**Kick-off: six-axis arc welding robot arm with floor stand**

Our customers weld frames and tanks up to 3 m across and want one arm per station. We plan 600 a year.

**What it must do**
- Carry 8 kg at the tool face, with the centre of mass 100 mm ahead of the face and 50 mm off its axis.
- Bring the wrist's bending axis 1,600 mm out from the vertical axis, at any height from 700 to 1,700 mm above the floor.
- Turn ±150° on the stand, and roll the forearm ±240°.
- Reach 170°/s on the three main axes and 320°/s on the three wrist axes.
- Return to a taught point within 0.15 mm.
- Weigh no more than 350 kg with its stand, for the installers' crane.
- Live with spatter and grinding dust, indoors, at 0 to 45 °C.

**What it must fit**
- Our existing cabinet: 200 V three-phase, six servo amplifiers for 5,050 W of motors together, two rectangular connectors of size 16B.
- A 350 A welding lead and a 6 mm gas hose. Welders change the torch and its cable themselves, on site.
- Tool face to ISO 9409-1-50-4-M6.
- Floor: four M20 anchors on a 370 mm square. Some customers have their own stand, with four M16 threads on a 300 mm square.
- Customers may add a wire feeder near the elbow. Provide its fixings and leads.

**Money and means**
- Factory cost: 9,000 euro at most, without the cabinet.
- We are a machine builder with a metalworking shop, and buy from a foundry.
- No single tool may cost more than 15,000 euro.
- Our mill's spindle can't get into a deep, narrow room, and long workpieces must go on the one long table.

**Design reasoning**

## What the reach and the 8 kg ask of each joint

I set the links first: shoulder 160 mm ahead of the vertical axis, upper arm 680, elbow offset 140, forearm 1,000. Stretched, the bending axis lies 160 + 680 + √(1,000² + 140²) = 1,850 mm out. An 800 mm pedestal puts the shoulder at 1,220 mm, near the middle of the height band.

The worst holding load is the arm stretched level. With estimated link masses of 25, 25, 12 and 4 kg, the shoulder holds 9.81 × (25×0.34 + 25×0.76 + 12×1.38 + 4×1.75 + 8×1.94) ≈ 650 N m. The elbow holds about 240 N m. At the bending axis the tool's lever is √(255² + 110²) = 278 mm, so 22 N m, plus 3 for the wrist itself.

| Axis | Motor | Ratio | Speed | Holds / rated |
|---|---|---|---|---|
| 1 turret | 1,600 W | 123 | 195°/s | – / 500 N m |
| 2 shoulder | 2,000 W | 121 | 197°/s | 650 / 720 |
| 3 elbow | 1,000 W | 117 | 205°/s | 240 / 310 |
| 4 roll | 150 W | 75 | 385°/s | 25 / 27 |
| 5 bend | 150 W | 80 | 375°/s | 25 / 27 |
| 6 twist | 150 W | 46.9 | 624°/s | 4 / 15 |

The motors add up to the cabinet's 5,050 W. Each has a spring brake.

## Where the torch cable and the motors go

| Choice | Taken | Rejected, and why |
|---|---|---|
| Torch cable | outside the forearm, on a swivelling hanger | through a hollow wrist: the sleeved cable is 34 mm thick, so the reducers of axes 4 and 6 grow, and the welder must thread it at each change |
| Elbow drive | motor on the elbow axis | motor and reducer at the shoulder with a parallel link: saves 11.4 × 9.81 × 0.68 = 76 N m, but adds a rod and bearings and limits the fold |
| Turret drive | motor 100 mm behind the axis, hollow reducer | motor on the axis: the harness would have to wrap round the outside through ±150° |
| Turret body | turntable and tower, screwed and dowelled | one casting: the spindle can't reach the motor's seat between the tower's walls |

The cost limit decides the first row: a solid wrist takes small reducers and three equal motors.

## Turning on the reducer's own bearings

The turret reducer's own bearings carry the arm. They may take 2,450 N m. The shoulder's peak torque and the arm's weight give 2,000 + 74 × 9.81 × 0.16 = 2,116. When the arm stops near upright, its inertia also pushes at the shoulder, 330 mm above the bearings, and 1,000 N of that uses up the rest. The controller's braking there must still be set to keep that push well below 1,000 N. A 23-tooth pinion drives its 77-tooth centre gear. A fixed steel tube with a 54 mm bore guards the eight cables and hoses, which fill about 36% of it.

A steel dog meets a urethane bush just past 170°. The bush sits on a soft 25 mm pin that stands free in a well 20 mm deep. An overrun should bend the pin, which can be replaced, before it breaks the casting; the pin's bending force and the energy at 195°/s must still be worked out against the casting's strength.

## One-sided upper arm

The arm is a closed beam with 8 mm walls, on the right of both joints. Each end has three pockets with one large and four small screws. At the shoulder, three M12 on a 44 mm radius and twelve M10 on 58 hold by friction: 0.15 × (3×64 kN×0.044 + 12×44 kN×0.058) ≈ 5.9 kN m, against a peak of 2 kN m. Hardened plates keep the heads from sinking into the aluminium.

Both joints use the same motor flange and the same seal carrier. Each motor's seat is bored in the set-up that finishes the reducer's, so the two axes line up.

## Forearm and offset wrist

The forearm tube is 106 mm across with a 6 mm wall. Its section modulus is 44,600 mm³, so even the elbow's full 800 N m gives only 18 MPa, where sand-cast A356-T6 stands about 60 in fatigue.

Axis 4 has a hollow strain wave gear and one crossed roller bearing. The leads of motors 5 and 6 pass through a 23 mm guard bore and twist along a slack length of the forearm.

Axis 6 lies 60 mm off axis 5. On axis 5 itself, a mitre gear and its bearing would need 29 mm to the right of the middle, and the bend unit leaves 22. Three spur gears bridge the offset. Their drive comes in along axis 5, so bending also turns the flange, by a fiftieth of the bend, and the controller corrects it.

## Iron below the shoulder, aluminium beyond it

Mass beyond the shoulder costs holding torque; mass below it doesn't, and iron is cheap. Dies for castings of this size would break the tool limit, so the foundry works in sand.

| Pieces | Material | Process |
|---|---|---|
| Pedestal | S235 | laser-cut plates and sawn hollow section, welded; top ground, tapped and reamed afterwards |
| Base | ductile iron | sand cast, milled |
| Turntable, tower | cast iron | sand cast, milled |
| Upper arm, elbow housing, forearm tube, fork, wrist body, junction box, hood, cap and covers | A356 | sand cast, seats milled |
| Left cheek, gear lid, nose cap, roll motor bracket, torch bracket and clamp | 6061 | milled |
| Roll flange and its guard tube, seal carriers, adapter, spacer | 6061 | turned |
| Turret guard tube, tool flange, twist shaft | C45 | turned |
| Stop block | C45 | milled |
| Pinion, wrist gears | 16MnCr5 | turned, hobbed, case hardened, ground |
| Washer plates | C45 | laser cut, hardened |
| Lids, sheet covers, connector and motor plates, harness post | DC01, S235 | laser cut; the post bent once |
| Lifting bar | S235 | sawn, drilled, tapped |
| Gaskets | EPDM, foam | steel-rule die |
| Hanger rod | 42CrMo4 | bent, then hardened |
| Nameplate | 5052 | laser cut |
| Encoder battery board | FR4 | circuit board |

Sand casting asks for draft, 2 to 4 mm of stock on most machined faces, and cores that can be held and cleared. The upper arm is about 880 mm long and goes on the long table.

Motors, reducers, bearings, belts, mitre gears, seals, connectors, safety holder and torch are bought.

## Getting the harness past four joints

The harness is tied under the base's deck, rises through the guard tube and arches to a post on the turret. From the junction box a 36 mm conduit runs through the upper arm and loops into the elbow. There a block with thirteen keyed sockets spreads the leads, so one lead can be renewed without drawing in the trunk again. The welding lead ends on a stud on the junction box.

## Assembly and service

1. Join tower, turntable and reducer, set them on the base, and bolt the base to the pedestal.
2. Fit motor 1, the shoulder reducer, motor 2 and the junction box.
3. Bolt on the upper arm, then the elbow housing, built on the bench with the drives of axes 3 and 4.
4. Build the wrist gearbox and lay it in the fork. The left cheek is a separate piece so that it can go in.
5. Fit the forearm and fork, each clocked by a dowel.
6. Draw in the harness, grease the gears, then close the hood, lids and covers.
7. Fit the tool flange, safety holder, torch and cable hanger.

Belts are tensioned by sliding their motors in slots. Grease ports open to the outside. Notches for a 5 mm blade mark each axis' zero.

## Check against the brief

- **Payload:** holding torque is met by estimate on axes 3 and 6, but not yet shown on 2, 4 and 5, where the estimates leave only 9, 8 and 8% spare: the links must be weighed and the motors' ratings confirmed at 45 °C, or the ratios raised. Peaks run up to about twice the reducers' rated torque, and a hard shoulder stop can exceed the turret bearings' limit, so their life is to be tested, and the shoulder's buffers must be resized to keep that stop within 2,450 N m.
- **Reach:** met; 1,768 mm at 700 mm height and 1,780 at 1,700.
- **Rotation:** met; ±170° and ±270°. Axis 4 has no hard stop; the controller sets its ends.
- **Speed:** met; slowest main axis 195°/s, slowest wrist axis 375°/s.
- **Repeatability, dust and temperature:** to be tested.
- **Mass:** met by estimate; 215 for the arm, 95 for the pedestal and 3 for the torch set make 313 kg of 350.
- **Cabinet, floor and stand patterns:** met; 5,050 W on two 16B connectors, 22 mm holes on 370 mm, M16 screws on 300 mm.
- **Tool face:** met for screws, pilot and pin; missed in the rim's tolerance. The rim is turned to the standard's 63 mm, since a tool that centres on it would have 1 mm of play on one of 62. But its drawing gives only the general ±0.3 mm where the standard has h8, and must call for that.
- **Welding lead and gas hose:** both are laid, but the lead's bend is too tight, as told below; it reaches the torch cable's plug, the hose ends behind the elbow. The torch gets gas and wire only once a feeder is fitted.
- **Torch change:** met; the cable is outside.
- **Feeder:** fixings and leads provided. Each kilogram takes about 7 N m at the shoulder, so some 9 kg uses up the margin; how heavy the customers' feeders are must be asked.
- **Cost and tool limit:** not costed. Quotes for bought parts, castings and patterns, and our own shop's hours, at 600 a year, must be summed before release. The solid wrist, shared motors, iron turret and sand castings serve it.

Of the four points below I accept the last; the first two must change, and the third be settled, before release:
- The conduit bends to an estimated radius of 45 to 55 mm at the shoulder's limits and rubs on the arm's openings. Its life is to be tested. The 18 mm trunk in it carries 200 V and, as a moving cable, wants about 7.5 diameters, but it arches over the turret at 54 mm, and the tower has no room for 135. The 12 mm leads of motors 1 and 2 carry 200 V over the same arch, at 46 and 60 mm where they want 90. The 17 mm welding lead crosses it at 54 mm and wants about 128. All four must be split into cables of at most 9 mm, and the harness laid anew to keep 68 mm without rubbing.
- The elbow's stop isn't shown to hold the drive's peak of 800 N m, and a run-on at full speed could reach the shoulder. It must be sized, and tried, to hold that torque and to stop the loaded forearm at 205°/s.
- The wrist reducers' mounting sizes must still be agreed with a supplier.
- Some short casting edges need a hand scraper before painting.

The model that follows has neither of these two changes yet: both needs are missed, and harness, elbow stop and the tolerance of the tool face's rim hold up its release, as do the sums and sizes still open above.

design.py (build123d, millimetres) builds the pieces and their assembly, and ends with product, the parts list, where each made piece names the folder of its shop programs. Its other words: bodies: what moves as one, the first standing still; joins: how the copies of a body hold; joints: a tree, each at 0 in the pose drawn; couples: gears, screws, belts and cables; cables: drawn only; order: each copy with the way it comes from, and how far; show: about six seconds of the product at work; stands: false if it is held, hung or bolted down; mounted: what a wall, door or bench holds; yearly: how many are made in a year; spec: the ratings, loads, sizes and flows of such a product; drives: what moves each axis; tools: tool points with their payload; unit: two parts of one bought reducer or screw; tolerances: datums, sizes and fits that matter, by piece. Part 1 of 6:

FILE: design.py
"""Six-axis long-reach arc welding robot on its pedestal, with safety holder and torch."""
import functools
import itertools
import math
from collections import namedtuple

from build123d import *


# ---------------------------------------------------------------- axes and links
PEDESTAL_HEIGHT = 800
SHOULDER_AHEAD, SHOULDER_HEIGHT = 160, 420
UPPER_ARM = 680
ELBOW_OFFSET = 140
FOREARM = 1000
WRIST_OFFSET, FLANGE_AHEAD = 60, 155
ARM_LEAN, ELBOW_FOLD, WRIST_BEND = -36, 51, 48

UP, DOWN = Vector(0, 0, 1), Vector(0, 0, -1)
FRONT, BACK = Vector(1, 0, 0), Vector(-1, 0, 0)
LEFT, RIGHT = Vector(0, 1, 0), Vector(0, -1, 0)

DRAFT = 1.5  # of most faces of the sand castings
STOCK, SIDE_STOCK = 2, 4  # left on their machined faces; more at the parting of those that have draft
LEAD = 0.5  # chamfer at the mouth of a seat
EDGE_BREAK = 0.3  # chamfer on the cut edges that a hand meets; small pieces are tumbled instead
PILOT_PLAY = 0.08  # of the large reducers in their seats
DOWEL_PLAY = 0.02  # a dowel is tight in one piece and slides in the other
TIGHT = 0.01  # of a journal in its ball bearing, k5
BOND_PLAY = 0.05  # of a seat that takes retaining compound
SHAFT_FLAT = 0.3  # depth of the flat that a set screw bears on
CORD, CORD_GAP, CORD_ROOM = 2.5, 2, 3.5  # an O-ring, and the depth and width of its groove: squeezed by a fifth
PITCH = {3: 0.5, 4: 0.7, 5: 0.8, 6: 1, 8: 1.25, 10: 1.5, 12: 1.75, 16: 2, 20: 1.5}  # M20 x 1.5 is the thread of panel fittings, EN 60423
CLEARANCE = {3: 3.4, 4: 4.5, 5: 5.5, 6: 6.6, 8: 9, 10: 11, 12: 13.5, 16: 18}
HEAD = {3: 5.5, 4: 7, 5: 8.5, 6: 10, 8: 13, 10: 16, 12: 18, 16: 24}  # ISO 4762
COUNTERBORE = {3: 6.5, 4: 8, 5: 10, 6: 11, 8: 15, 10: 18, 12: 20}
PLUG_PITCH, PLUG_LONG = 1, 8  # taper plugs of the grease ways, DIN 906
ZERO_BLADE = 5  # width of the notches that mark each axis' zero


# ---------------------------------------------------------------- drawing aids
def sin(degrees):
    return math.sin(math.radians(degrees))


def cos(degrees):
    return math.cos(math.radians(degrees))


def plane(at, way):
    """The plane through a point that looks along way."""
    return Plane(origin=at, x_dir=(0, 1, 0) if abs(way.X) > 1e-6 else (1, 0, 0), z_dir=way)


def on(at, way):
    return Location(plane(at, way))


def spots(at, way, pairs):
    return [plane(at, way).from_local_coords(pair) for pair in pairs]


def ring(at, way, circle, count, start=0):
    return spots(at, way, [(circle / 2 * cos(start + 360 * k / count), circle / 2 * sin(start + 360 * k / count)) for k in range(count)])


def grid(at, way, across, along):
    return spots(at, way, [(u * across / 2, v * along / 2) for u in (-1, 1) for v in (-1, 1)])


# An outline is a row of circles (u, v, radius), anticlockwise, joined by their tangents; a negative radius is hollow.
def corners(points):
    """The outline of a polygon (u, v, corner radius)."""
    circles = []
    for a, b, c in zip(points[-1:] + points, points, points[1:] + points[:1]):
        p, q = (Vector(*a[:2]) - Vector(*b[:2])).normalized(), (Vector(*c[:2]) - Vector(*b[:2])).normalized()
        centre = Vector(*b[:2]) + (p + q) * (b[2] / abs(p.cross(q).Z))
        circles.append((centre.X, centre.Y, math.copysign(b[2], q.cross(p).Z)))
    return circles


def oblong(w, h, r, u=0, v=0):
    return [(u + a * (w / 2 - r), v + b * (h / 2 - r), r) for a, b in ((-1, -1), (1, -1), (1, 1), (-1, 1))]


def grown(circles, by):
    return [(u, v, r + by) for u, v, r in circles]


def swung(circles, angle, scale=1):
    return [(scale * (u * cos(angle) - v * sin(angle)), scale * (u * sin(angle) + v * cos(angle)), scale * r) for u, v, r in circles]


def flipped(circles):
    return [(u, -v, r) for u, v, r in circles[::-1]]


def arcs(circles):
    """For each circle of an outline: where its arc starts, its middle and its end."""
    ways = [math.degrees(math.atan2(b[1] - a[1], b[0] - a[0]) + math.asin((a[2] - b[2]) / math.dist(a[:2], b[:2]))) for a, b in zip(circles, circles[1:] + circles[:1])]
    found = []
    for (u, v, r), come, go in zip(circles, ways[-1:] + ways, ways):
        turn = (go - come) % 360 if r >= 0 else -((come - go) % 360)
        found.append([(u + r * sin(come + turn * f), v - r * cos(come + turn * f)) for f in (0, 0.5, 1)])
    return found


def outline(circles):
    bends, edges = arcs(circles), []
    for (start, middle, end), following in zip(bends, bends[1:] + bends[:1]):
        if math.dist(start, end) > 1e-6:
            edges.append(Edge.make_three_point_arc(start, middle, end))
        edges.append(Edge.make_line(end, following[0]))
    return Face(Wire(edges))


def slab(circles, at, way, high, draft=0, edge=0):
    """An outline extruded along way, with draft, and with its far edge rounded. Seen from the left, v still points up."""
    base = plane(at, way)
    with BuildPart() as body:
        extrude(base * outline(flipped(circles) if way in (LEFT, DOWN) else circles), amount=high, dir=way, taper=draft)
        if edge:
            fillet(body.faces().sort_by(Axis(at, way))[-1].edges(), edge)
    return body.part


def parted(circles, at, way, high, low, edge=0):
    """A slab with draft to both sides of the parting plane."""
    return slab(circles, at, way, high, DRAFT, edge) + slab(circles, at, -way, low, DRAFT, edge)


def turned(profile, at=(0, 0, 0), way=UP):
    """A profile of (radius, height) or (radius, height, corner radius), revolved about way."""
    with BuildPart() as body:
        with BuildSketch(Plane.XZ) as section:
            Polygon(*[p[:2] for p in profile], align=None)
            for p in profile:
                if len(p) > 2:
                    fillet(section.vertices().sort_by_distance(p[:2])[0], p[2])
        revolve(axis=Axis.Z)
    return on(at, way) * body.part


def rod(d, at, way, length):
    return Solid.make_cylinder(d / 2, length, plane(at, way))


def plug(d, at, way, length, draft=DRAFT):
    return Solid.make_cone(d / 2, d / 2 - length * math.tan(math.radians(draft)), length, plane(at, way))


def block(x0, x1, y0, y1, z0, z1):
    return Solid.make_box(x1 - x0, y1 - y0, z1 - z0, Plane((x0, y0, z0)))


def roof(at, way, pull):
    """What lies beyond the stock of a face that is to be machined, with draft to both sides of the parting."""
    top, slope = Vector(at) + way * SIDE_STOCK, math.tan(math.radians(1))
    side = Face(Wire.make_polygon([top + pull * v + way * h for v, h in ((0, 0), (200, -200 * slope), (200, 20), (-200, 20), (-200, -200 * slope))]))
    return Solid.extrude(Pos(way.cross(pull) * -300) * side, way.cross(pull) * 600)


def bent(points, radius):
    """A centre line through corner points."""
    with BuildLine() as line:
        FilletPolyline(*points, radius=radius)
    return line.wire()


# ---------------------------------------------------------------- screws and machined features
# Screws: the middles of the heads' bearing faces, the way that the heads look, and the length that is clamped. Cap screws are of grade 12.9.
Screws = namedtuple("Screws", "points way m length grip standard", defaults=("ISO4762",))
BUTTON = "ISO7380"
# Features are cut from the side that "way" points to. "at" lies on a feature's floor, "points" where the holes begin.
Facing = namedtuple("Facing", "at way w h high")
Seat = namedtuple("Seat", "at way d high mouth island", defaults=(0, 0))
Mouth = namedtuple("Mouth", "at way d")  # the lead-in of a seat that is bored from the other side
Pocket = namedtuple("Pocket", "at way shape high")
Undercuts = namedtuple("Undercuts", "at way toward floor wide")  # screw seats behind a flange: toward each of some points, and from floor outward
Rim = namedtuple("Rim", "at way openings outline", defaults=((0, 0), True))  # the broken edges of a face: its openings between two mean diameters, and its outline
OPEN = (9, math.inf)  # openings that a fingertip enters
Holes = namedtuple("Holes", "points way d depth kind fine lead", defaults=("drill", 0, 0))  # drill, sink (it ends in the drill's point), flat, ream, bottom (reamed down to the point) or tap; the pitch of a fine thread; a countersunk mouth


def pitch_of(holes):
    return holes.fine or PITCH[holes.d]


def feet(screws):
    return [Vector(p) - screws.way * screws.grip for p in screws.points]


def tapped(screws, depth=0):
    return Holes(feet(screws), screws.way, screws.m, depth or screws.length - screws.grip + 2, "tap")


def cleared(screws, sunk=0):
    return Holes([Vector(p) + screws.way * sunk for p in screws.points], screws.way, CLEARANCE[screws.m], screws.grip + sunk + 0.5)


def cleared_from_foot(screws, beyond=0.5):
    return Holes(feet(screws), -screws.way, CLEARANCE[screws.m], screws.grip + beyond)


def counterbored(screws, sunk):
    return Holes([Vector(p) + screws.way * sunk for p in screws.points], screws.way, COUNTERBORE[screws.m], sunk, "flat")


def hold_down(points, way, through, sunk=5, sink=16):
    """Sunk holes by which a large casting is screwed to the mill's table."""
    far = [p - way * through for p in points]
    return [Holes(points, way, 6.6, through + STOCK + 0.5), Holes(points, way, sink, sunk, "sink"), Holes(far, -way, sink, sunk, "sink")]


def dowel_holes(points, way, dowel, slides=False):
    """For half of a dowel (diameter, length) each; the points lie on the joint's face."""
    return Holes(points, way, dowel[0] + DOWEL_PLAY * slides, dowel[1] / 2 + slides, "ream")


def dowel_slot(at, other, way, dowel):
    """For the second of two dowels, which has only to set the turn: the slot points at the other."""
    d, deep, toward = dowel[0], dowel[1] / 2 + 1, plane(at, way).to_local_coords(other)
    shape = swung(oblong(d + 2, d + 2 * DOWEL_PLAY, d / 2), math.degrees(math.atan2(toward.Y, toward.X)))
    return Pocket(at - way * deep, way, flipped(shape) if way in (LEFT, DOWN) else shape, deep + 0.5)


def pin_slot(at, way, pin, angle=0):
    """Beside a pilot, a pin has only to set the turn: its slot is long toward the axis."""
    return slab(swung(oblong(pin[0] + 1, pin[0] + DOWEL_PLAY, pin[0] / 2), angle), at, way, pin[1] / 2 + 1)


def grease_port(at, way, m, deep, bore=0):
    """A grease way, and the thread of its plug."""
    return [Holes([Vector(at)], way, bore or m - 3, deep, "sink"), Holes([Vector(at)], way, m, PLUG_LONG + 4, "tap", PLUG_PITCH)]


def zero_notch(at, way, angle, rim, deep=6):
    """Half of an axis' zero mark: at zero a blade drops into the notches of both links."""
    return Pocket(Vector(at) - way * deep, way, swung(oblong(18, ZERO_BLADE, 2.4, rim + 6), angle), deep + STOCK + 0.5)


def screw_flat(d, middle):
    """On the +x side of a shaft that lies along z."""
    return Facing((d / 2 - SHAFT_FLAT, 0, middle), FRONT, d, 8, 1)


def swept(cut):
    """What a feature takes away."""
    if isinstance(cut, Facing):
        return [plane(cut.at, cut.way) * block(-cut.w / 2, cut.w / 2, -cut.h / 2, cut.h / 2, 0, cut.high)]
    if isinstance(cut, Pocket):
        return [slab(cut.shape, cut.at, cut.way, cut.high)]
    if isinstance(cut, Mouth):
        return [plug(cut.d + 2 * LEAD, cut.at, -cut.way, 2 * LEAD, 45)]
    if isinstance(cut, Undercuts):
        return [Plane(cut.at, x_dir=p - Vector(cut.at), z_dir=cut.way) * block(cut.floor, cut.floor + 20, -50, 50, -cut.wide, 0) for p in cut.toward]
    if isinstance(cut, Seat):
        r, inner = cut.d / 2, cut.island / 2
        wall = [(r, cut.mouth - LEAD), (r + LEAD, cut.mouth), (r + LEAD, cut.mouth + 0.01), (r, cut.mouth + 0.01)] if cut.mouth else []
        return [turned([(inner, 0), (r, 0), *wall, (r, cut.high), (inner, cut.high)], cut.at, cut.way)]
    over, point = (STOCK + 0.3, 0.3 * cut.d) if cut.kind in ("sink", "bottom") else (0.3, 0)
    profile = [(0, over), (cut.d / 2, over), (cut.d / 2, -cut.depth), (0, -cut.depth - point)]
    if cut.kind in ("tap", "ream"):  # the drill goes on below the thread or the reamed length
        r, deep = ((cut.d - pitch_of(cut)) / 2, cut.depth + 2.5 * pitch_of(cut)) if cut.kind == "tap" else (cut.d / 2 - 0.1, cut.depth + 1)
        profile[3:] = [(r, -cut.depth), (r, -deep), (0, -deep - 0.36 * r)]
    if cut.lead:
        profile[1:2] = [(cut.d / 2 + cut.lead + over, over), (cut.d / 2, -cut.lead)]
    hole = turned(profile)
    return [on(p, cut.way) * hole for p in cut.points]


def rim_faces(skin, rim):
    return [each for each in skin if each.is_planar and abs((each.center() - rim.at).dot(rim.way)) < 0.01 and each.normal_at().dot(rim.way) > 0.999]


def rim_edges(skin, rim):
    """Among the faces of a part: those edges of the rim from which a side falls away."""
    wires = [wire for flat in rim_faces(skin, rim) for wire in [flat.outer_wire()] * rim.outline + [w for w in flat.inner_wires() if rim.openings[0] < w.length / math.pi < rim.openings[1]]]
    found = [edge for wire in wires for edge in wire.edges()]
    return [edge for side in skin for edge in side.edges() if edge in found and side.distance_to(edge @ 0.5 - rim.way * EDGE_BREAK) < EDGE_BREAK / 2]


def machine(cuts):
    """Takes the features off the part that is being built. Rims that follow each other are broken at once, since they may meet."""
    for kind, run in itertools.groupby(cuts, type):
        if kind is Rim:
            chamfer(list(dict.fromkeys(edge for rim in run for edge in rim_edges(faces(), rim))), EDGE_BREAK)
        else:
            for cut in run:
                add(swept(cut), mode=Mode.SUBTRACT)


def threads(holes, male=False):
    return [{"male": male, "d": holes.d, "pitch": pitch_of(holes), "from": list(Vector(p)), "to": list(Vector(p) - holes.way * holes.depth)} for p in holes.points]


def bores(holes):
    """Plain holes, for sheet and for bought parts."""
    return [rod(holes.d, p, -holes.way, holes.depth) for p in holes.points]


# ---------------------------------------------------------------- standard parts
@functools.cache
def make_cap_screw(m, length):  # ISO 4762
    with BuildPart() as screw:
        add(turned([(0, -length), (0.4 * m, -length), (m / 2, 0.1 * m - length), (m / 2, 0), (HEAD[m] / 2, 0), (HEAD[m] / 2, 0.9 * m), (0.45 * HEAD[m], m), (0, m)]))
        with BuildSketch(Plane.XY.offset(m)):
            RegularPolygon(0.4 * m, 6, major_radius=False)
        extrude(amount=-0.55 * m, mode=Mode.SUBTRACT)
    return screw.part


@functools.cache
def make_button_screw(m, length):  # ISO 7380
    with BuildPart() as screw:
        add(turned([(0, -length), (0.38 * m, -length), (m / 2, 0.12 * m - length), (m / 2, 0), (0.95 * m, 0), (0.95 * m, 0.08 * m), (0.86 * m, 0.22 * m), (0.39 * m, 0.55 * m), (0, 0.55 * m)]))
        with BuildSketch(Plane.XY.offset(0.55 * m)):
            RegularPolygon(0.31 * m, 6, major_radius=False)
        extrude(amount=-0.33 * m, mode=Mode.SUBTRACT)
    return screw.part


@functools.cache
def make_set_screw(m, length):  # ISO 4026
    with BuildPart() as screw:
        add(turned([(0, -length), (0.38 * m, -length), (m / 2, 0.12 * m - length), (m / 2, 0), (0, 0)]))
        with BuildSketch():
            RegularPolygon(m / 4, 6, major_radius=False)
        extrude(amount=-0.39 * m, mode=Mode.SUBTRACT)
    return screw.part


@functools.cache
def make_dowel(d, length):  # ISO 2338
    with BuildPart() as pin:
        add(rod(d, (0, 0, 0), UP, length))
        chamfer(pin.edges().filter_by(GeomType.CIRCLE), 0.1 * d)
    return pin.part


@functools.cache
def make_taper_plug(m):  # DIN 906
    """The thread is drawn plain, at its diameter midway along the taper."""
    r, edge = m / 2, 0.6 * PLUG_PITCH
    with BuildPart() as screw:
        add(turned([(0, -PLUG_LONG), (r - edge, -PLUG_LONG), (r, edge - PLUG_LONG), (r, -edge), (r - edge, 0), (0, 0)]))
        with BuildSketch():
            RegularPolygon(m / 4, 6, major_radius=False)
        extrude(amount=-PLUG_LONG / 2, mode=Mode.SUBTRACT)
    return screw.part


Washer = namedtuple("Washer", "bore outside thick")
ANCHOR_WASHER, PINION_WASHER, SHAFT_SHIM = Washer(17, 30, 3), Washer(8.4, 24, 2), Washer(22, 29.9, 0.5)  # ISO 7089 M16, ISO 7093 M8, DIN 988 22 x 30


@functools.cache
def make_washer(size):
    with BuildPart() as washer:
        add(rod(size.outside, (0, 0, 0), UP, size.thick))
        Hole(size.bore / 2)
    return washer.part


@functools.cache
def make_o_ring(bore):
    with BuildPart() as seal:
        Torus((bore + CORD) / 2, CORD / 2)
    return seal.part


Bearing = namedtuple("Bearing", "bore outside width")
B686, B6800, B6200, B6805, B6816 = Bearing(6, 13, 5), Bearing(10, 19, 5), Bearing(10, 30, 9), Bearing(25, 37, 7), Bearing(80, 100, 10)


@functools.cache
def make_inner_ring(size):
    with BuildPart() as inner:
        with BuildSketch():
            Circle((size.bore + 0.32 * (size.outside - size.bore)) / 2)
            Circle(size.bore / 2, mode=Mode.SUBTRACT)
        extrude(amount=size.width)
    return inner.part


@functools.cache
def make_outer_ring(size):
    """With its balls and seals, which stand back from the faces."""
    r, lip, land = size.outside / 2, (size.bore + 0.32 * (size.outside - size.bore)) / 2 + 0.05, (size.bore + 0.68 * (size.outside - size.bore)) / 2
    with BuildPart() as outer:
        add(turned([(lip, 0.3), (land, 0.3), (land, 0), (r, 0), (r, size.width), (land, size.width), (land, size.width - 0.3), (lip, size.width - 0.3)]))
    return outer.part


def screwed(frame, screws):
    screw = (make_button_screw if screws.standard == BUTTON else make_cap_screw)(screws.m, screws.length)
    return [frame * on(p, screws.way) * screw for p in screws.points]


def dowels(frame, points, way, dowel):
    return [frame * on(p - way * dowel[1] / 2, way) * make_dowel(*dowel) for p in points]


def grease_plugs(frame, *ports):
    return [frame * on(p - thread.way, thread.way) * make_taper_plug(thread.d) for _, thread in ports for p in thread.points]


# A hard stop is an unhardened pin with a urethane bush stretched over it. The pin is bonded into a reamed hole, which it doesn't strain, and stands free in a well
# above that: an overrun at full speed bends it there, which takes up the energy and limits the force on the casting. A bent pin is warmed, drawn and renewed.
Stop = namedtuple("Stop", "pin long sunk well bush high")
STOP_FLOOR = 10  # metal under the pin


def stop_hole(stop, at, way):
    return Holes([at - way * stop.well], way, stop.pin, stop.sunk - stop.well, "ream")


def stop_well(stop, at, way, across, along):
    return Pocket(at - way * stop.well, way, oblong(across, along, across / 2 - 0.5), stop.well + 0.5)


def make_stop_pin(stop):
    return make_dowel(stop.pin - BOND_PLAY / 2, stop.long)  # h8


def make_stop_bush(stop):
    with BuildPart() as bush:
        add(rod(stop.bush, (0, 0, 0), UP, stop.high))
        chamfer(bush.edges().sort_by(Axis.Z)[-1], 2)
        Hole(stop.pin / 2 - 0.25)
    return bush.part


# A cable tie lies round an outline (y, z) of its bundle, which runs along x. Its screw eye, if it has one, lies on z = 0 at the origin
Tie = namedtuple("Tie", "loop wide thick m")
TIE_EYE = 3


def make_tie(tie):
    with BuildPart() as band:
        with BuildSketch(Plane.YZ):
            add(outline(grown(tie.loop, tie.thick)))
            if tie.m:
                Rectangle(tie.loop[0][0], TIE_EYE, align=Align.MIN)
            add(outline(tie.loop), mode=Mode.SUBTRACT)
        extrude(amount=tie.wide / 2, both=True)
        if tie.m:
            add(rod(2 * tie.m + 1, (0, 0, 0), UP, TIE_EYE))
            add(rod(CLEARANCE[tie.m], (0, 0, 0), UP, TIE_EYE), mode=Mode.SUBTRACT)
    return band.part


Gear = namedtuple("Gear", "module teeth")
BACKLASH = 0.06  # of a module, on each wheel


def tooth_flank(gear, backlash=BACKLASH):
    """Radius and half angle of a 20 degree involute tooth, from root to tip."""
    m, z = gear
    involute = lambda a: math.tan(a) - a
    r, base = m * z / 2, m * z / 2 * cos(20)
    return [(at, (math.pi / 2 - backlash) / z + involute(math.radians(20)) - involute(math.acos(min(base / at, 1)))) for at in (r - 1.25 * m, max(base, r - m), r, r + m)]


def toothed(gear):
    """A spur wheel's outline, with a tooth on +x."""
    def flank(k, side):
        turns = [(at, 2 * math.pi * k / gear.teeth + side * half) for at, half in tooth_flank(gear)]
        return [Vector(at * math.cos(turn), at * math.sin(turn)) for at, turn in turns]

    edges = []
    for k in range(gear.teeth):
        up, down = flank(k, -1), flank(k, 1)[::-1]
        edges += [Edge.make_line(*up[:2]), Edge.make_three_point_arc(*up[1:]), Edge.make_line(up[3], down[0]),
                  Edge.make_three_point_arc(*down[:3]), Edge.make_line(*down[2:]), Edge.make_line(down[3], flank(k + 1, -1)[0])]
    return Face(Wire(edges))


# AC servo motors with brake, absolute encoder and oil seal. The flange's face is z = 0, the shaft points up.
Servo = namedtuple("Servo", "name frame pilot pilot_high shaft shaft_long stator brake encoder kg socket")  # sizes; the small motor has both its sockets on the encoder's cap
TURRET_MOTOR = Servo("AC servo motor 1600 W 200 V, 5.1 N m, 4000 rpm, with 24 V spring brake 8 N m and 17-bit absolute encoder", 100, 95, 3, 19, 26, 120, 35, 28, 6.4, 100)
SHOULDER_MOTOR = Servo("AC servo motor 2000 W 200 V, 7.6 N m, 4000 rpm, with 24 V spring brake 12 N m and 17-bit absolute encoder", 100, 95, 3, 19, 35, 135, 35, 28, 7.4, 40)
ELBOW_MOTOR = Servo("AC servo motor 1000 W 200 V, 3.2 N m, 4000 rpm, with 24 V spring brake 8 N m and 17-bit absolute encoder", 100, 95, 3, 19, 35, 95, 35, 28, 4.9, 40)
WRIST_MOTOR = Servo("AC servo motor 150 W 200 V, 0.48 N m, 5000 rpm, with 24 V spring brake 0.8 N m and 17-bit absolute encoder", 50, 30, 2.5, 8, 25, 52, 22, 16, 0.9, 0)
MOTOR_FLANGE, MOTOR_CIRCLE, MOTOR_KEY = 10, 115, 6
WRIST_MOTOR_PITCH = 38
WRIST_MOTOR_HOLES = Holes(grid((0, 0, 0), UP, WRIST_MOTOR_PITCH, WRIST_MOTOR_PITCH), UP, 4, 8, "tap")


AngledPlug = namedtuple("AngledPlug", "socket deep body high barrel long")
MOTOR_PLUG, ENCODER_PLUG = AngledPlug(20, 7, 26, 24, 20, 34), AngledPlug(12, 7, 16, 20, 11, 24)
WRIST_MOTOR_PLUG, WRIST_ENCODER_PLUG = AngledPlug(10, 3.5, 14, 13, 8, 15), AngledPlug(8, 3.5, 12, 12.5, 7, 15)


def motor_screws(at, way):
    return Screws(ring(Vector(at) + way * MOTOR_FLANGE, way, MOTOR_CIRCLE, 4, 45), way, 8, 20, MOTOR_FLANGE)


def shaft_thread(motor):
    """For the bolt that draws a gear onto the shaft."""
    return Holes([(0, 0, motor.shaft_long)], UP, 8, 19, "tap")


def power_socket(motor):
    return Vector(motor.frame / 2 - 0.5, 0, -motor.socket)


def encoder_socket(motor, side=FRONT):
    return side * 0.42 * motor.frame + DOWN * (motor.stator + motor.brake + motor.encoder / 2)


@functools.cache
def make_angled_plug(size):
    """Keyed, and locked by its ring; the lead leaves along x."""
    with BuildPart() as shell:
        add(turned([(0, 0), (size.body / 2, 0), (size.body / 2, size.high, 2), (0, size.high)]))
        add(rod(size.barrel, (0, 0, size.high - size.barrel / 2 - 1), FRONT, size.long))
        add(rod(size.socket, (0, 0, 0), UP, size.deep), mode=Mode.SUBTRACT)
    return shell.part


@functools.cache
def make_motor_stator(motor):
    large = motor.frame > 50
    with BuildPart() as case:
        if large:
            with BuildSketch():
                Rectangle(motor.frame, motor.frame)
                Circle(0.675 * motor.frame, mode=Mode.INTERSECT)
            extrude(amount=-MOTOR_FLANGE)
            with BuildSketch():
                RegularPolygon(motor.frame / 2 - 0.5, 8, major_radius=False, rotation=22.5)
            extrude(amount=-motor.stator)
            add(rod(MOTOR_PLUG.socket, power_socket(motor), FRONT, MOTOR_PLUG.deep))
            add(bores(cleared(motor_screws((0, 0, 0), DOWN))), mode=Mode.SUBTRACT)
        else:
            add(slab(oblong(motor.frame, motor.frame, 6), (0, 0, 0), DOWN, motor.stator))
            add(bores(WRIST_MOTOR_HOLES), mode=Mode.SUBTRACT)
        add(rod(motor.pilot - 0.03, (0, 0, 0), UP, motor.pilot_high))
        add(rod(0.56 * motor.frame + 1, (0, 0, -0.2 * motor.frame + 0.5), DOWN, motor.stator - 0.3 * motor.frame + 1), mode=Mode.SUBTRACT)  # air gap
        Hole(motor.shaft / 2 + 1.05)
    return case.part


@functools.cache
def make_motor_rotor(motor):
    with BuildPart() as rotor:
        add(rod(motor.shaft, (0, 0, 0), UP, motor.shaft_long))
        chamfer(rotor.edges().sort_by(Axis.Z)[-1], LEAD)
        add(rod(motor.shaft + 2, (0, 0, motor.pilot_high), DOWN, motor.pilot_high + motor.stator + motor.brake + 4))
        add(rod(0.56 * motor.frame, (0, 0, -0.2 * motor.frame), DOWN, motor.stator - 0.3 * motor.frame))  # magnets
        if motor.frame > 50:  # DIN 6885 key
            add(block(0, motor.shaft / 2 + 2.5, -MOTOR_KEY / 2, MOTOR_KEY / 2, motor.shaft_long - 22, motor.shaft_long - 2))
            add(bores(shaft_thread(motor)), mode=Mode.SUBTRACT)
        else:  # flat for the pulley's set screw
            add(block(motor.shaft / 2 - SHAFT_FLAT, motor.shaft, -4, 4, motor.pilot_high + 1, motor.shaft_long), mode=Mode.SUBTRACT)
    return rotor.part


@functools.cache
def make_motor_brake(motor):
    with BuildPart() as brake:
        with BuildSketch(Plane.XY.offset(-motor.stator)):
            Circle(0.48 * motor.frame)
            Circle(motor.shaft / 2 + 1.3, mode=Mode.SUBTRACT)
        extrude(amount=-motor.brake)
    return brake.part


@functools.cache
def make_motor_encoder(motor):
    top = -motor.stator - motor.brake
    with BuildPart() as encoder:
        add(turned([(0, 0), (0.42 * motor.frame, 0), (0.4 * motor.frame, motor.encoder, 3), (0, motor.encoder)], (0, 0, top), DOWN))
        for size, side in [(ENCODER_PLUG, FRONT)] if motor.socket else [(WRIST_MOTOR_PLUG, LEFT), (WRIST_ENCODER_PLUG, RIGHT)]:
            add(rod(size.socket, encoder_socket(motor, side) - side * 3, side, size.deep + 3))
        add(rod(motor.shaft + 3, (0, 0, top), DOWN, 5), mode=Mode.SUBTRACT)
    return encoder.part


# ---------------------------------------------------------------- pedestal
PEDESTAL_TOP, PEDESTAL_FOOT, PEDESTAL_PLATE = 380, 440, 20
PEDESTAL_FACED = PEDESTAL_PLATE - 0.5  # the top is ground flat after welding
COLUMN, COLUMN_WALL, COLUMN_CORNER = 280, 6, 12  # its seam stays clear of the anchor screws' holes
COLUMN_LONG = PEDESTAL_HEIGHT - PEDESTAL_PLATE - PEDESTAL_FACED
FLOOR_HOLES = Holes(grid((0, 0, PEDESTAL_PLATE), UP, 370, 370), UP, 22, PEDESTAL_PLATE)
PEDESTAL_VENT = 60
FOOT_HEIGHT = 24
ANCHOR_SEATS = grid((0, 0, FOOT_HEIGHT), UP, 300, 300)
ANCHOR_SCREWS = Screws([p + UP * ANCHOR_WASHER.thick for p in ANCHOR_SEATS], UP, 16, 45, FOOT_HEIGHT + ANCHOR_WASHER.thick)
BASE_DOWELS, BASE_DOWEL = [Vector(158, y, 0) for y in (-105, 105)], (12, 24)
PEDESTAL_TOP_SHAPE = oblong(PEDESTAL_TOP, PEDESTAL_TOP, 2)
PEDESTAL_TOP_CUTS = [tapped(ANCHOR_SCREWS, PEDESTAL_PLATE), Holes(BASE_DOWELS, UP, BASE_DOWEL[0], PEDESTAL_PLATE, "ream")]
PEDESTAL_TOP_RIMS = [Rim((0, 0, -PEDESTAL_FACED), DOWN), Rim((0, 0, 0), UP)]
PEDESTAL_FOOT_RIMS = [Rim((0, 0, 0), DOWN), Rim((0, 0, PEDESTAL_PLATE), UP, OPEN)]


def pedestal_top_blank(thick):
    return slab(PEDESTAL_TOP_SHAPE, (0, 0, -PEDESTAL_FACED), UP, thick)


def make_pedestal_top():
    with BuildPart() as plate:
        add(pedestal_top_blank(PEDESTAL_FACED))
        machine(PEDESTAL_TOP_RIMS + PEDESTAL_TOP_CUTS)
    return plate.part


def make_pedestal_column():
    with BuildPart() as column:
        with BuildSketch():
            RectangleRounded(COLUMN, COLUMN, COLUMN_CORNER)
            RectangleRounded(COLUMN - 2 * COLUMN_WALL, COLUMN - 2 * COLUMN_WALL, COLUMN_CORNER - COLUMN_WALL, mode=Mode.SUBTRACT)
        extrude(amount=COLUMN_LONG)
    return column.part


def pedestal_foot_blank():
    with BuildPart() as plate:
        add(slab(oblong(PEDESTAL_FOOT, PEDESTAL_FOOT, 10), (0, 0, 0), UP, PEDESTAL_PLATE))
        add(bores(FLOOR_HOLES), mode=Mode.SUBTRACT)
        Hole(PEDESTAL_VENT / 2)
    return plate.part


def make_pedestal_foot():
    with BuildPart() as plate:
        add(pedestal_foot_blank())
        machine(PEDESTAL_FOOT_RIMS)
    return plate.part


# ---------------------------------------------------------------- base and axis 1
BASE_FLANGE, BASE_DRUM, BASE_ROOM, BASE_TOP, BASE_PARTING = 344, 324, 296, 103, 14
DECK_LOW, DECK_HIGH, DECK_RIM = 36, 56, 70  # the deck thickens from the reducer's seat to the drum
BOX_HALF, BOX_REAR, BOX_TOP = 120, -326, 126
SLOPE_AT, SLOPE_WAY = Vector(-275, 0, 72), Vector(-cos(45), 0, sin(45))
SLOPE_UP = Vector(cos(45), 0, sin(45))
PLATE_SIZE, PLATE_THICK = (238, 152), 4
BOX_SIDE, SIDE_THICK = -116, 2
BOX_ROOM = corners([(-330, 23, 2), (-166, 23, 4), (-166, 92, 4), (-217, 92, 4), (-217, 116, 4), (-237, 116, 4)])
SIDE_COVER = corners([(-312, 30, 2), (-164, 30, 4), (-164, 100, 4), (-186, 123, 4), (-220, 123, 4)])
BATTERY_WINDOW = oblong(66, 52, 6, -207, 62)
HARNESS_WAY = corners([(-215, 24, 2), (-172, 19, 10), (-156, 10, 3), (-156, 2, 1), (-128, 2, 1), (-128, 38, 2), (-150, 38, 10), (-170, 52, 4), (-215, 52, 2)])
STOP_AT, TURRET_STOP = Vector(-198, 0, BOX_TOP - 1), Stop(25, 90, 56, 20, 44, 30)
STOP_BOSS = oblong(80, 72, 28, STOP_AT.X + 10)  # it runs into the wall toward the drum
GAS_INLET_AT, CAP_HOLE = Vector(-204, 72, BOX_TOP - 1), 16
DRUM_FLATS = corners([(-58, -168, 12), (58, -168, 12), (104, -118, 12), (104, 118, 12), (58, 168, 12), (-58, 168, 12), (-118, 112, 12), (-118, -112, 12)])  # the drum's sides run flat between the feet
ZERO_PAD = 80  # the angle of axis 1's zero mark
BUFFER_STUD, GAS_HOSE = Holes([(0, 0, 0)], UP, 12, 14), 6

# Hollow cycloidal reducer of axis 1: the carrier stands on the deck, the case turns. Sizes
TURRET_REDUCER = "hollow cycloidal reducer size 100C, 36.75 to 1, 980 N m, with centre gear and main bearings 2450 N m"
CARRIER_1, CASE_1, CASE_FLANGE_1, BORE_1 = 150, 200, 250, 72
TABLE_LOW, TABLE_HIGH, CASE_TOP = 106, 160, 122
CENTRE_GEAR, PINION = Gear(2, 77), Gear(2, 23)
GEAR_LOW, GEAR_WIDE = 128, 16
CENTRE_BEARING = GEAR_LOW + GEAR_WIDE - B6816.width  # the centre gear's upper bearing lies in its face, on a spigot of the turntable
CARRIER_SCREWS = Screws(ring((0, 0, DECK_LOW), DOWN, 120, 9, 180), DOWN, 12, 35, DECK_HIGH - DECK_LOW)
CASE_SCREWS = Screws([p for p in ring((0, 0, TABLE_LOW - 20), DOWN, 232, 16, 11.25) if p.X > -110], DOWN, 10, 35, 20)
GUARD, GUARD_WALL, GUARD_FLANGE, GUARD_TOP = 60, 3, 92, 165
GUARD_SCREWS = Screws(ring((0, 0, DECK_LOW - 4), DOWN, 78, 3, 60), DOWN, 5, 10, 4)
DECK_RING = 92  # O-rings on and under the deck keep the grease in
DECK_DRAIN, DRAIN_WELL = grease_port((BASE_DRUM / 2 + 1, 0, 46), FRONT, 10, 126, 9), Holes([(35.5, 0, DECK_HIGH)], UP, 6, 10, "sink")  # old grease leaves from under the reducer
BASE_TIE, BASE_TIE_AT = Tie(oblong(59, 31, 9, 42, 17.3), 7.6, 1.6, 6), Vector(-115, 42, DECK_LOW + 2)
BASE_TIE_SCREWS = Screws([BASE_TIE_AT + DOWN * TIE_EYE], DOWN, 6, 12, TIE_EYE)
EARTH_AT = Vector(-84, 62, DECK_LOW + 4)  # on bare iron
EARTH_SCREWS = Screws([EARTH_AT + DOWN], DOWN, 5, 8, 1)


def on_slope(u, v, high=0):
    return SLOPE_AT + LEFT * u + SLOPE_UP * v + SLOPE_WAY * high


PLATE_SCREWS = Screws([on_slope(u, v, PLATE_THICK) for u in (-108, -46, 46, 108) for v in (-69, 69)], SLOPE_WAY, 4, 10, PLATE_THICK, BUTTON)
SIDE_SCREWS = Screws([Vector(x, BOX_SIDE - SIDE_THICK, z) for x, z in ((-204, 110), (-172, 97), (-171, 42), (-290, 37))], RIGHT, 4, 8, SIDE_THICK, BUTTON)
BLANKING_SCREWS = Screws([Vector(-20, y, z) for y, z in ((-166, 38), (-163, 92))], RIGHT, 5, 8, 0, BUTTON)  # they shut two spare holes
BASE_HOLD = [Holes(ring((0, 0, DECK_RIM), UP, 260, 8, 22.5), UP, 6.6, DECK_RIM - DECK_LOW)]  # to screw it to the mill's table
BASE_CUTS = [
    Facing((0, 0, 0), DOWN, 350, 350, STOCK + 0.5),
    Seat((0, 0, DECK_LOW), DOWN, 146, STOCK + 0.5),
    Seat((0, 0, DECK_LOW + CORD_GAP), DOWN, GUARD + 2 * CORD_ROOM, CORD_GAP + 0.5),
    Seat((0, 0, DECK_HIGH + 1), DOWN, GUARD + 0.05, DECK_HIGH - DECK_LOW + 2, DECK_HIGH - DECK_LOW + 1 - CORD_GAP),
    cleared(CARRIER_SCREWS),
    tapped(GUARD_SCREWS), Seat(EARTH_AT, DOWN, 40, 5), tapped(EARTH_SCREWS), tapped(BASE_TIE_SCREWS),
    cleared_from_foot(ANCHOR_SCREWS), dowel_holes(BASE_DOWELS[:1], DOWN, BASE_DOWEL, True),
    Pocket(BASE_DOWELS[1] + UP * (BASE_DOWEL[1] / 2 + 1), DOWN, oblong(BASE_DOWEL[0] + 2 * DOWEL_PLAY, BASE_DOWEL[0] + 2, BASE_DOWEL[0] / 2), BASE_DOWEL[1] / 2 + 1.5),  # a slot, so that any base fits any pedestal
    Seat((0, 0, DECK_HIGH), UP, CARRIER_1 + PILOT_PLAY, 5, 4),
    Seat((0, 0, DECK_HIGH - CORD_GAP), UP, DECK_RING + 2 * CORD, CORD_GAP + 0.5, 0, DECK_RING + 2 * (CORD - CORD_ROOM)),
    *[Seat(p, UP, 32, STOCK + 0.5) for p in ANCHOR_SEATS], zero_notch((0, 0, BASE_TOP), UP, ZERO_PAD, 170),
    Seat(STOP_AT, UP, TURRET_STOP.bush + 3, 2), stop_well(TURRET_STOP, STOP_AT, UP, 28, 41), stop_hole(TURRET_STOP, STOP_AT, UP),
    Seat(GAS_INLET_AT, UP, 36, 2), Holes([GAS_INLET_AT], UP, 10, 35), Holes([GAS_INLET_AT], UP, 20, 11, "tap"),
    Pocket((0, BOX_SIDE, 0), RIGHT, oblong(190, 116, 11, -247, 86), 4.5),
    Pocket((0, BOX_SIDE + 11, 0), RIGHT, BATTERY_WINDOW, 11.5),
    tapped(SIDE_SCREWS), *[Seat(p, RIGHT, 12, 5) for p in BLANKING_SCREWS.points], tapped(BLANKING_SCREWS, 14),
    Facing(SLOPE_AT, SLOPE_WAY, 260, 170, STOCK + 0.5),
    tapped(PLATE_SCREWS),
]


@functools.cache
def base_casting():
    """The outside as cast, and the rooms that cores keep free."""
    parting, drum = (0, 0, BASE_PARTING), BASE_DRUM / 2
    with BuildPart() as outer:
        add(slab(oblong(230, 2 * BOX_HALF, 6, BOX_REAR + 115), parting, UP, BOX_TOP - BASE_PARTING, 1))
        add(slab(oblong(200, 2 * BOX_HALF + 6, 6, BOX_REAR + 99.5), parting, UP, 13, DRAFT))  # lip under the side cover
        split(bisect_by=plane(SLOPE_AT + SLOPE_WAY * STOCK, SLOPE_WAY), keep=Keep.BOTTOM)
        add(plug(354, (0, 0, BOX_TOP + 1), DOWN, BOX_TOP + 1 - BASE_TOP, 3), mode=Mode.SUBTRACT)  # room for the turntable
        add(slab(oblong(BASE_FLANGE, BASE_FLANGE, 24), parting, UP, FOOT_HEIGHT + STOCK - BASE_PARTING, DRAFT, 3))
        add(slab(oblong(BASE_FLANGE, BASE_FLANGE, 24), parting, DOWN, BASE_PARTING - 3, DRAFT))
        add([slab(oblong(92, 92, 22, p.X, p.Y), (0, 0, 4), DOWN, 4 + STOCK, DRAFT) for p in grid((0, 0, 0), UP, 250, 250)])  # feet
        add(turned([(0, BASE_PARTING), (drum + 6, BASE_PARTING), (drum + 6, FOOT_HEIGHT), (drum + 0.7, FOOT_HEIGHT + 8, 10), (drum - 0.6, BASE_TOP), (0, BASE_TOP)]))
        add(slab(DRUM_FLATS, parting, UP, BASE_TOP - BASE_PARTING, 3))
        add(slab(swung(oblong(20, 22, 4, 161.5, 0), ZERO_PAD), parting, UP, BASE_TOP - BASE_PARTING, 1))  # rib for the zero mark
    with BuildPart() as lower:
        add(turned([(0, DECK_LOW - STOCK), (76, DECK_LOW - STOCK, 6), (84, DECK_LOW + 2, 10), (BASE_ROOM / 2 - 2, DECK_LOW + 2, 10), (BASE_ROOM / 2, -STOCK), (0, -STOCK)]))
        add(slab(BOX_ROOM, (0, -BOX_HALF + 11, 0), LEFT, 2 * BOX_HALF - 22))
        split(bisect_by=plane(SLOPE_AT - SLOPE_WAY * 12, SLOPE_WAY), keep=Keep.BOTTOM)
        add(slab(oblong(2 * BOX_HALF - 30, 118, 6), SLOPE_AT - SLOPE_WAY * 14 + SLOPE_UP * 1, SLOPE_WAY, 14 + STOCK))
        add(slab(STOP_BOSS, (0, 0, STOP_AT.Z), DOWN, TURRET_STOP.sunk + STOP_FLOOR, edge=8), mode=Mode.SUBTRACT)
        add(slab(HARNESS_WAY, (0, -52, 0), LEFT, 104))
    upper = turned([(0, DECK_HIGH + 4), (104, DECK_HIGH + 4, 10), (120, DECK_RIM, 10), (BASE_ROOM / 2, DECK_RIM, 10), (BASE_ROOM / 2 + 1, BASE_TOP), (0, BASE_TOP)])
    return outer.part, [lower.part, upper, rod(GUARD - 6, (0, 0, DECK_LOW - 4), UP, DECK_HIGH - DECK_LOW + 10)]


def cast(casting, cuts):
    outer, rooms = casting
    with BuildPart() as piece:
        add(outer)
        for room in rooms:
            add(room, mode=Mode.SUBTRACT)
        machine(cuts)
    return piece.part


def make_base():
    return cast(base_casting(), [*BASE_HOLD, *BASE_CUTS, *DECK_DRAIN, DRAIN_WELL])


# Rectangular connectors, size 16B: holes 103 x 32.
CONNECTORS, CONNECTOR_PITCH, CONNECTOR_WINDOW = (84, 28), (32, 103), (33, 84)
BLANK_AT, BLANK_SIZE, WELD_SOCKET_AT = -27, (40, 122), (-82, -6)
CONNECTOR_SCREWS = Screws([on_slope(u + a * CONNECTOR_PITCH[0] / 2, b * CONNECTOR_PITCH[1] / 2, PLATE_THICK + 4) for u in CONNECTORS for a in (-1, 1) for b in (-1, 1)], SLOPE_WAY, 4, 8, 4, BUTTON)
BLANK_SCREWS = Screws([on_slope(BLANK_AT, b * 52, PLATE_THICK + 2) for b in (-1, 1)], SLOPE_WAY, 4, 6, 2, BUTTON)
SOCKET_SCREWS = Screws([on_slope(WELD_SOCKET_AT[0], WELD_SOCKET_AT[1] + b * 42, PLATE_THICK + 3) for b in (-1, 1)], SLOPE_WAY, 4, 8, 3, BUTTON)
PLATE = plane(SLOPE_AT, SLOPE_WAY)


def local(frame, holes):
    """Holes of a link, in the coordinates of a flat piece that lies on frame."""
    return Holes([frame.to_local_coords(Vector(p)) for p in holes.points], UP if holes.way.dot(frame.z_dir) > 0 else DOWN, *holes[2:])


def laid(u, v):
    """Where a point of the slope lies on the connector plate."""
    return tuple(PLATE.to_local_coords(on_slope(u, v)))[:2]


CONNECTOR_PLATE_CUTS = [local(PLATE, tapped(s, PLATE_THICK)) for s in (CONNECTOR_SCREWS, BLANK_SCREWS, SOCKET_SCREWS)]


def connector_plate_blank():
    with BuildPart() as plate:
        with BuildSketch():
            RectangleRounded(*PLATE_SIZE, 5)
            with Locations([laid(u, 0) for u in CONNECTORS]):
                RectangleRounded(*CONNECTOR_WINDOW, 3, mode=Mode.SUBTRACT)
            with Locations([laid(BLANK_AT, 0)]):
                RectangleRounded(26, 80, 3, mode=Mode.SUBTRACT)  # for the optional wire conduit
            with Locations([laid(*WELD_SOCKET_AT)]):
                RectangleRounded(18, 60, 3, mode=Mode.SUBTRACT)
        extrude(amount=PLATE_THICK)
        add(bores(local(PLATE, cleared(PLATE_SCREWS))), mode=Mode.SUBTRACT)
    return plate.part


def make_connector_plate():
    return cast((connector_plate_blank(), []), CONNECTOR_PLATE_CUTS)


def make_connector_housing():
    with BuildPart() as housing:
        add(slab(oblong(43, 117, 5), (0, 0, 0), UP, 4))
        add(slab(oblong(36, 94, 6), (0, 0, 0), UP, 14))
        add([rod(4, (-21.5, y, 9), FRONT, 43) for y in (-24, 24)])  # pegs for the hood's levers
        add(slab(oblong(28, 80, 2), (0, 0, 0), UP, 14), mode=Mode.SUBTRACT)
        add(bores(Holes(grid((0, 0, 4), UP, *CONNECTOR_PITCH), UP, CLEARANCE[4], 4)), mode=Mode.SUBTRACT)
    return housing.part


def make_connector_insert():
    with BuildPart() as insert:
        add(slab(oblong(28, 80, 2), (0, 0, -16), UP, 31))
        with BuildSketch(Plane.XY.offset(15)):
            with GridLocations(1, 12, 1, 6):
                Rectangle(22, 9)
        extrude(amount=-2, mode=Mode.SUBTRACT)  # contact modules
    return insert.part


def make_blank_plate():
    with BuildPart() as plate:
        with BuildSketch():
            RectangleRounded(*BLANK_SIZE, 4)
            Circle(CAP_HOLE / 2, mode=Mode.SUBTRACT)
            with GridLocations(1, (BLANK_SCREWS.points[1] - BLANK_SCREWS.points[0]).length, 1, 2):
                Circle(CLEARANCE[4] / 2, mode=Mode.SUBTRACT)
        extrude(amount=BLANK_SCREWS.grip)
    return plate.part


def snap_in(hole, panel, head):
    """A head, given by its profile, on six barbed fingers that catch behind a panel."""
    r, catch = hole / 2 - 0.05, -panel - 0.05
    with BuildPart() as fitting:
        add(turned([(r - 1.1, 0), (r - 1.1, -9), (r - 0.5, -9), (r + 0.45, catch - 1), (r + 0.45, catch), (r, catch), (r, 0), *head]))
        with Locations((0, 0, -5)), PolarLocations(r, 6):
            Box(4, 1.8, 9, mode=Mode.SUBTRACT)
    return fitting.part


def make_hole_plug():
    return snap_in(CAP_HOLE, BLANK_SCREWS.grip, [(12, 0), (12, 3, 2), (0, 3), (0, 0)])


FITTING_THREAD = Holes([(0, 0, 0)], UP, 20, 9)


def make_gas_inlet():
    """A swivel elbow: the supply hose leaves to the rear, well under the turret."""
    outlet = (0, 0, 12)
    with BuildPart() as inlet:
        add(turned([(0, -FITTING_THREAD.depth), (10, -FITTING_THREAD.depth), (10, 0), (16, 0), (16, 21, 4), (0, 21)]))
        add(rod(14, outlet, BACK, 26))
        add([rod(GAS_HOSE, outlet, BACK, 26), rod(GAS_HOSE, (0, 0, -FITTING_THREAD.depth), UP, FITTING_THREAD.depth + 16)], mode=Mode.SUBTRACT)
    return inlet.part


def make_earth_terminal():
    """Its barrel points to -x."""
    with BuildPart() as terminal:
        add([rod(9.5, (0, 0, 0), UP, EARTH_SCREWS.grip), block(-8.1, 0, -2.4, 2.4, 0, EARTH_SCREWS.grip), rod(5.6, (-7.5, 0, 2.8), BACK, 6.2)])
        add([rod(5.3, (0, 0, 0), UP, EARTH_SCREWS.grip), rod(3.6, (-7.5, 0, 2.8), BACK, 6.2)], mode=Mode.SUBTRACT)
    return terminal.part

def make_welding_socket():
    with BuildPart() as socket:
        add(slab(oblong(22, 96, 4), (0, 0, 0), UP, 3))
        add(slab(oblong(22, 70, 3), (0, 0, 0), UP, 13))
        add(slab(oblong(17, 58, 3), (0, 0, 0), DOWN, 12))
        add(slab(oblong(15, 62, 2), (0, 0, 6), UP, 7), mode=Mode.SUBTRACT)
        add(bores(Holes(spots((0, 0, 3), UP, [(0, -42), (0, 42)]), UP, CLEARANCE[4], 3)), mode=Mode.SUBTRACT)
    return socket.part


# Encoder battery and its board, inside the side cover
SIDE = plane((0, BOX_SIDE, 0), RIGHT)
BOARD_AT, BOARD_SIZE, BOARD_THICK, BOARD_PITCH, STANDOFF = (-207, 73), (60, 26), 1.6, 52, 8
BATTERY_AT, BATTERY_PITCH = (-207, 47), 52
BOARD_Y = BOX_SIDE - SIDE_THICK + STANDOFF
BOARD_SCREWS = Screws([Vector(BOARD_AT[0] + k * BOARD_PITCH / 2, BOARD_Y + BOARD_THICK, BOARD_AT[1]) for k in (-1, 1)], LEFT, 3, 6, BOARD_THICK)
BATTERY_SCREWS = Screws([Vector(BATTERY_AT[0] + k * BATTERY_PITCH / 2, BOARD_Y + 2, BATTERY_AT[1]) for k in (-1, 1)], LEFT, 3, 6, 2)
STANDOFFS = [Vector(p.X, BOX_SIDE - SIDE_THICK, p.Z) for p in BOARD_SCREWS.points + BATTERY_SCREWS.points]
STANDOFF_D = 4.2


def cover_sheet(shape, frame, thick, screws, *holes):
    with BuildPart() as cover:
        extrude(outline(shape), amount=thick)
        for each in (cleared(screws), *holes):
            add(bores(local(frame, each)), mode=Mode.SUBTRACT)
    return cover.part


def make_battery_cover():
    return cover_sheet(SIDE_COVER, SIDE, SIDE_THICK, SIDE_SCREWS, Holes(STANDOFFS, RIGHT, STANDOFF_D, SIDE_THICK))


def make_standoff():
    with BuildPart() as post:
        add(rod(STANDOFF_D, (0, 0, 0), UP, STANDOFF))
        Hole(1.5)
    return post.part


def make_battery_board():
    with BuildPart() as board:
        with BuildSketch():
            Rectangle(*BOARD_SIZE)
            with GridLocations(BOARD_PITCH, 1, 2, 1):
                Circle(1.6, mode=Mode.SUBTRACT)
        extrude(amount=BOARD_THICK)
    return board.part


def make_battery_pack():
    with BuildPart() as pack:
        add(slab(oblong(60, 18, 3), (0, 0, 0), UP, 2))
        add(slab(oblong(44, 18, 3), (0, 0, 0), UP, 32, edge=2))
        add(bores(Holes(spots((0, 0, 2), UP, [(-BATTERY_PITCH / 2, 0), (BATTERY_PITCH / 2, 0)]), UP, CLEARANCE[3], 2)), mode=Mode.SUBTRACT)
    return pack.part


@functools.cache
def make_buffer():
    with BuildPart() as buffer:
        add(turned([(0, -BUFFER_STUD.depth), (BUFFER_STUD.d / 2, -BUFFER_STUD.depth), (BUFFER_STUD.d / 2, 0), (20, 0), (17, 30, 2), (7, 30), (7, 26), (0, 26)]))
    return buffer.part


CARRIER_1_HOLES = Holes(feet(CARRIER_SCREWS), DOWN, 12, 20, "tap")


def make_turret_reducer_carrier():
    with BuildPart() as carrier:
        add(turned([(BORE_1 / 2, DECK_HIGH), (CARRIER_1 / 2 - LEAD, DECK_HIGH), (CARRIER_1 / 2, DECK_HIGH + LEAD), (CARRIER_1 / 2, 72), (86, 72), (86, 112), (78, 112), (78, 119), (BORE_1 / 2, 119),
                    (BORE_1 / 2, 108.1), (40.1, 108.1), (40.1, 99.9), (BORE_1 / 2, 99.9)]))
        add(bores(CARRIER_1_HOLES), mode=Mode.SUBTRACT)
    return carrier.part


def make_turret_reducer_case():
    low = TABLE_LOW - CASE_SCREWS.grip
    with BuildPart() as case:
        add(turned([(CARRIER_1 / 2 + 0.3, 64), (CASE_1 / 2, 64), (CASE_1 / 2, low), (CASE_FLANGE_1 / 2, low), (CASE_FLANGE_1 / 2, TABLE_LOW), (CASE_1 / 2, TABLE_LOW), (CASE_1 / 2, CASE_TOP - 1),
                    (CASE_1 / 2 - 1, CASE_TOP), (78.3, CASE_TOP), (78.3, 112.3), (86.3, 112.3), (86.3, 71.7), (CARRIER_1 / 2 + 0.3, 71.7)]))
        add(bores(cleared(CASE_SCREWS)), mode=Mode.SUBTRACT)
    return case.part


def make_centre_gear():
    with BuildPart() as gear:
        extrude(Plane.XY.offset(GEAR_LOW) * toothed(CENTRE_GEAR), amount=GEAR_WIDE)
        add(turned([(0, 100), (40, 100), (40, 108), (BORE_1 / 2 - 0.1, 108), (BORE_1 / 2 - 0.1, 119.3), (42, 119.3), (42, GEAR_LOW), (0, GEAR_LOW)]))
        add([rod(B6816.outside, (0, 0, CENTRE_BEARING), UP, B6816.width), rod(B6816.outside - 7, (0, 0, CENTRE_BEARING), DOWN, 1)], mode=Mode.SUBTRACT)
        Hole(GUARD / 2 + 2)
    return gear.part


# Both mouths are flared and blunt, since the harness turns in them.
GUARD_BORE = GUARD / 2 - GUARD_WALL
GUARD_PROFILE = [(GUARD_BORE + 4, DECK_LOW - 4), (GUARD_FLANGE / 2, DECK_LOW - 4), (GUARD_FLANGE / 2, DECK_LOW), (GUARD / 2, DECK_LOW), (GUARD / 2, GUARD_TOP - 1.5), (GUARD / 2 - 0.5, GUARD_TOP),
                 (GUARD_BORE + 2, GUARD_TOP), (GUARD_BORE + 1, GUARD_TOP - 0.8), (GUARD_BORE + 0.3, GUARD_TOP - 2.2), (GUARD_BORE, GUARD_TOP - 4.5),
                 (GUARD_BORE, DECK_LOW + 3), (GUARD_BORE + 0.5, DECK_LOW - 0.5), (GUARD_BORE + 2, DECK_LOW - 3)]
GUARD_CUTS = [cleared(GUARD_SCREWS)]


def make_turret_guard_tube():
    return cast((turned(GUARD_PROFILE), []), GUARD_CUTS)


LipSeal = namedtuple("LipSeal", "shaft outside wide")  # DIN 3760
GUARD_SEAL, INPUT_SEAL = LipSeal(GUARD, 80, 8), LipSeal(32, 52, 7)


def seal_seat(seal, mouth, way):
    deep = seal.wide + LEAD
    return Seat(Vector(mouth) - way * deep, way, seal.outside, deep + 1, deep)


@functools.cache
def make_shaft_seal(size):
    """The open side, which faces the grease, is up."""
    r, h, w = size.shaft / 2, (size.outside - size.shaft) / 2, size.wide
    case = [(0.93, 0), (1, 0.1), (1, 0.9), (0.93, 1), (0.76, 1), (0.72, 0.95), (0.72, 0.28)]
    lip = [(0.3, 0.28), (0.25, 0.42), (0.3, 0.56), (0.3, 0.76), (0.36, 0.8), (0.36, 0.88), (0.3, 0.95), (0.23, 0.95), (0, 0.72), (0.205, 0.28), (0.22, 0)]
    with BuildPart() as seal:
        add(turned([(r + a * h, b * w) for a, b in case] + [(r + a * w, b * w) for a, b in lip]))
    return seal.part


TABLE_RING, TABLE_DRUM, TABLE_PARTING = 336, 320, 113
GEAR_ROOM, GEAR_ROOM_TOP = 164, 147
TURRET_MOTOR_AT = Vector(-CENTRE_GEAR.module * (CENTRE_GEAR.teeth + PINION.teeth) / 2, 0, TABLE_HIGH)
TURRET_MOTOR_SCREWS = motor_screws(TURRET_MOTOR_AT, UP)
TOWER_SCREWS = Screws([Vector(x, y, TABLE_HIGH - 20) for x, y in ((126, -59), (126, 59), (-126, -60), (-126, 60), (42, 136), (-42, 136))], DOWN, 10, 35, 20)
TOWER_DOWELS, TOWER_DOWEL = [Vector(130, 0, TABLE_HIGH), Vector(0, 140, TABLE_HIGH)], (8, 20)
# The stop dog's wide foot is let into the drum
STOP_BLOCK_AT, STOP_FOOT, STOP_HIGH, STOP_TIP, STOP_FLANK = Vector(142, 0, 144), (18, 98), 30, (196, 10), 15
STOP_SCREWS, STOP_SUNK = Screws([STOP_BLOCK_AT + Vector(12, y, 0) for y in (-36, 36)], FRONT, 12, 45, 12), 12
# The harness rises from the guard tube, arches forward, and is tied to a post on the turntable
ARCH_AT, POST_AT, POST_SIZE, POST_THICK, POST_BEND = Vector(58, 0, 285), Vector(85, 0, TABLE_HIGH), (29, 36, 128), 3, 3
POST_SCREWS = Screws([POST_AT + Vector(19, y, POST_THICK) for y in (-10, 10)], UP, 6, 12, POST_THICK)
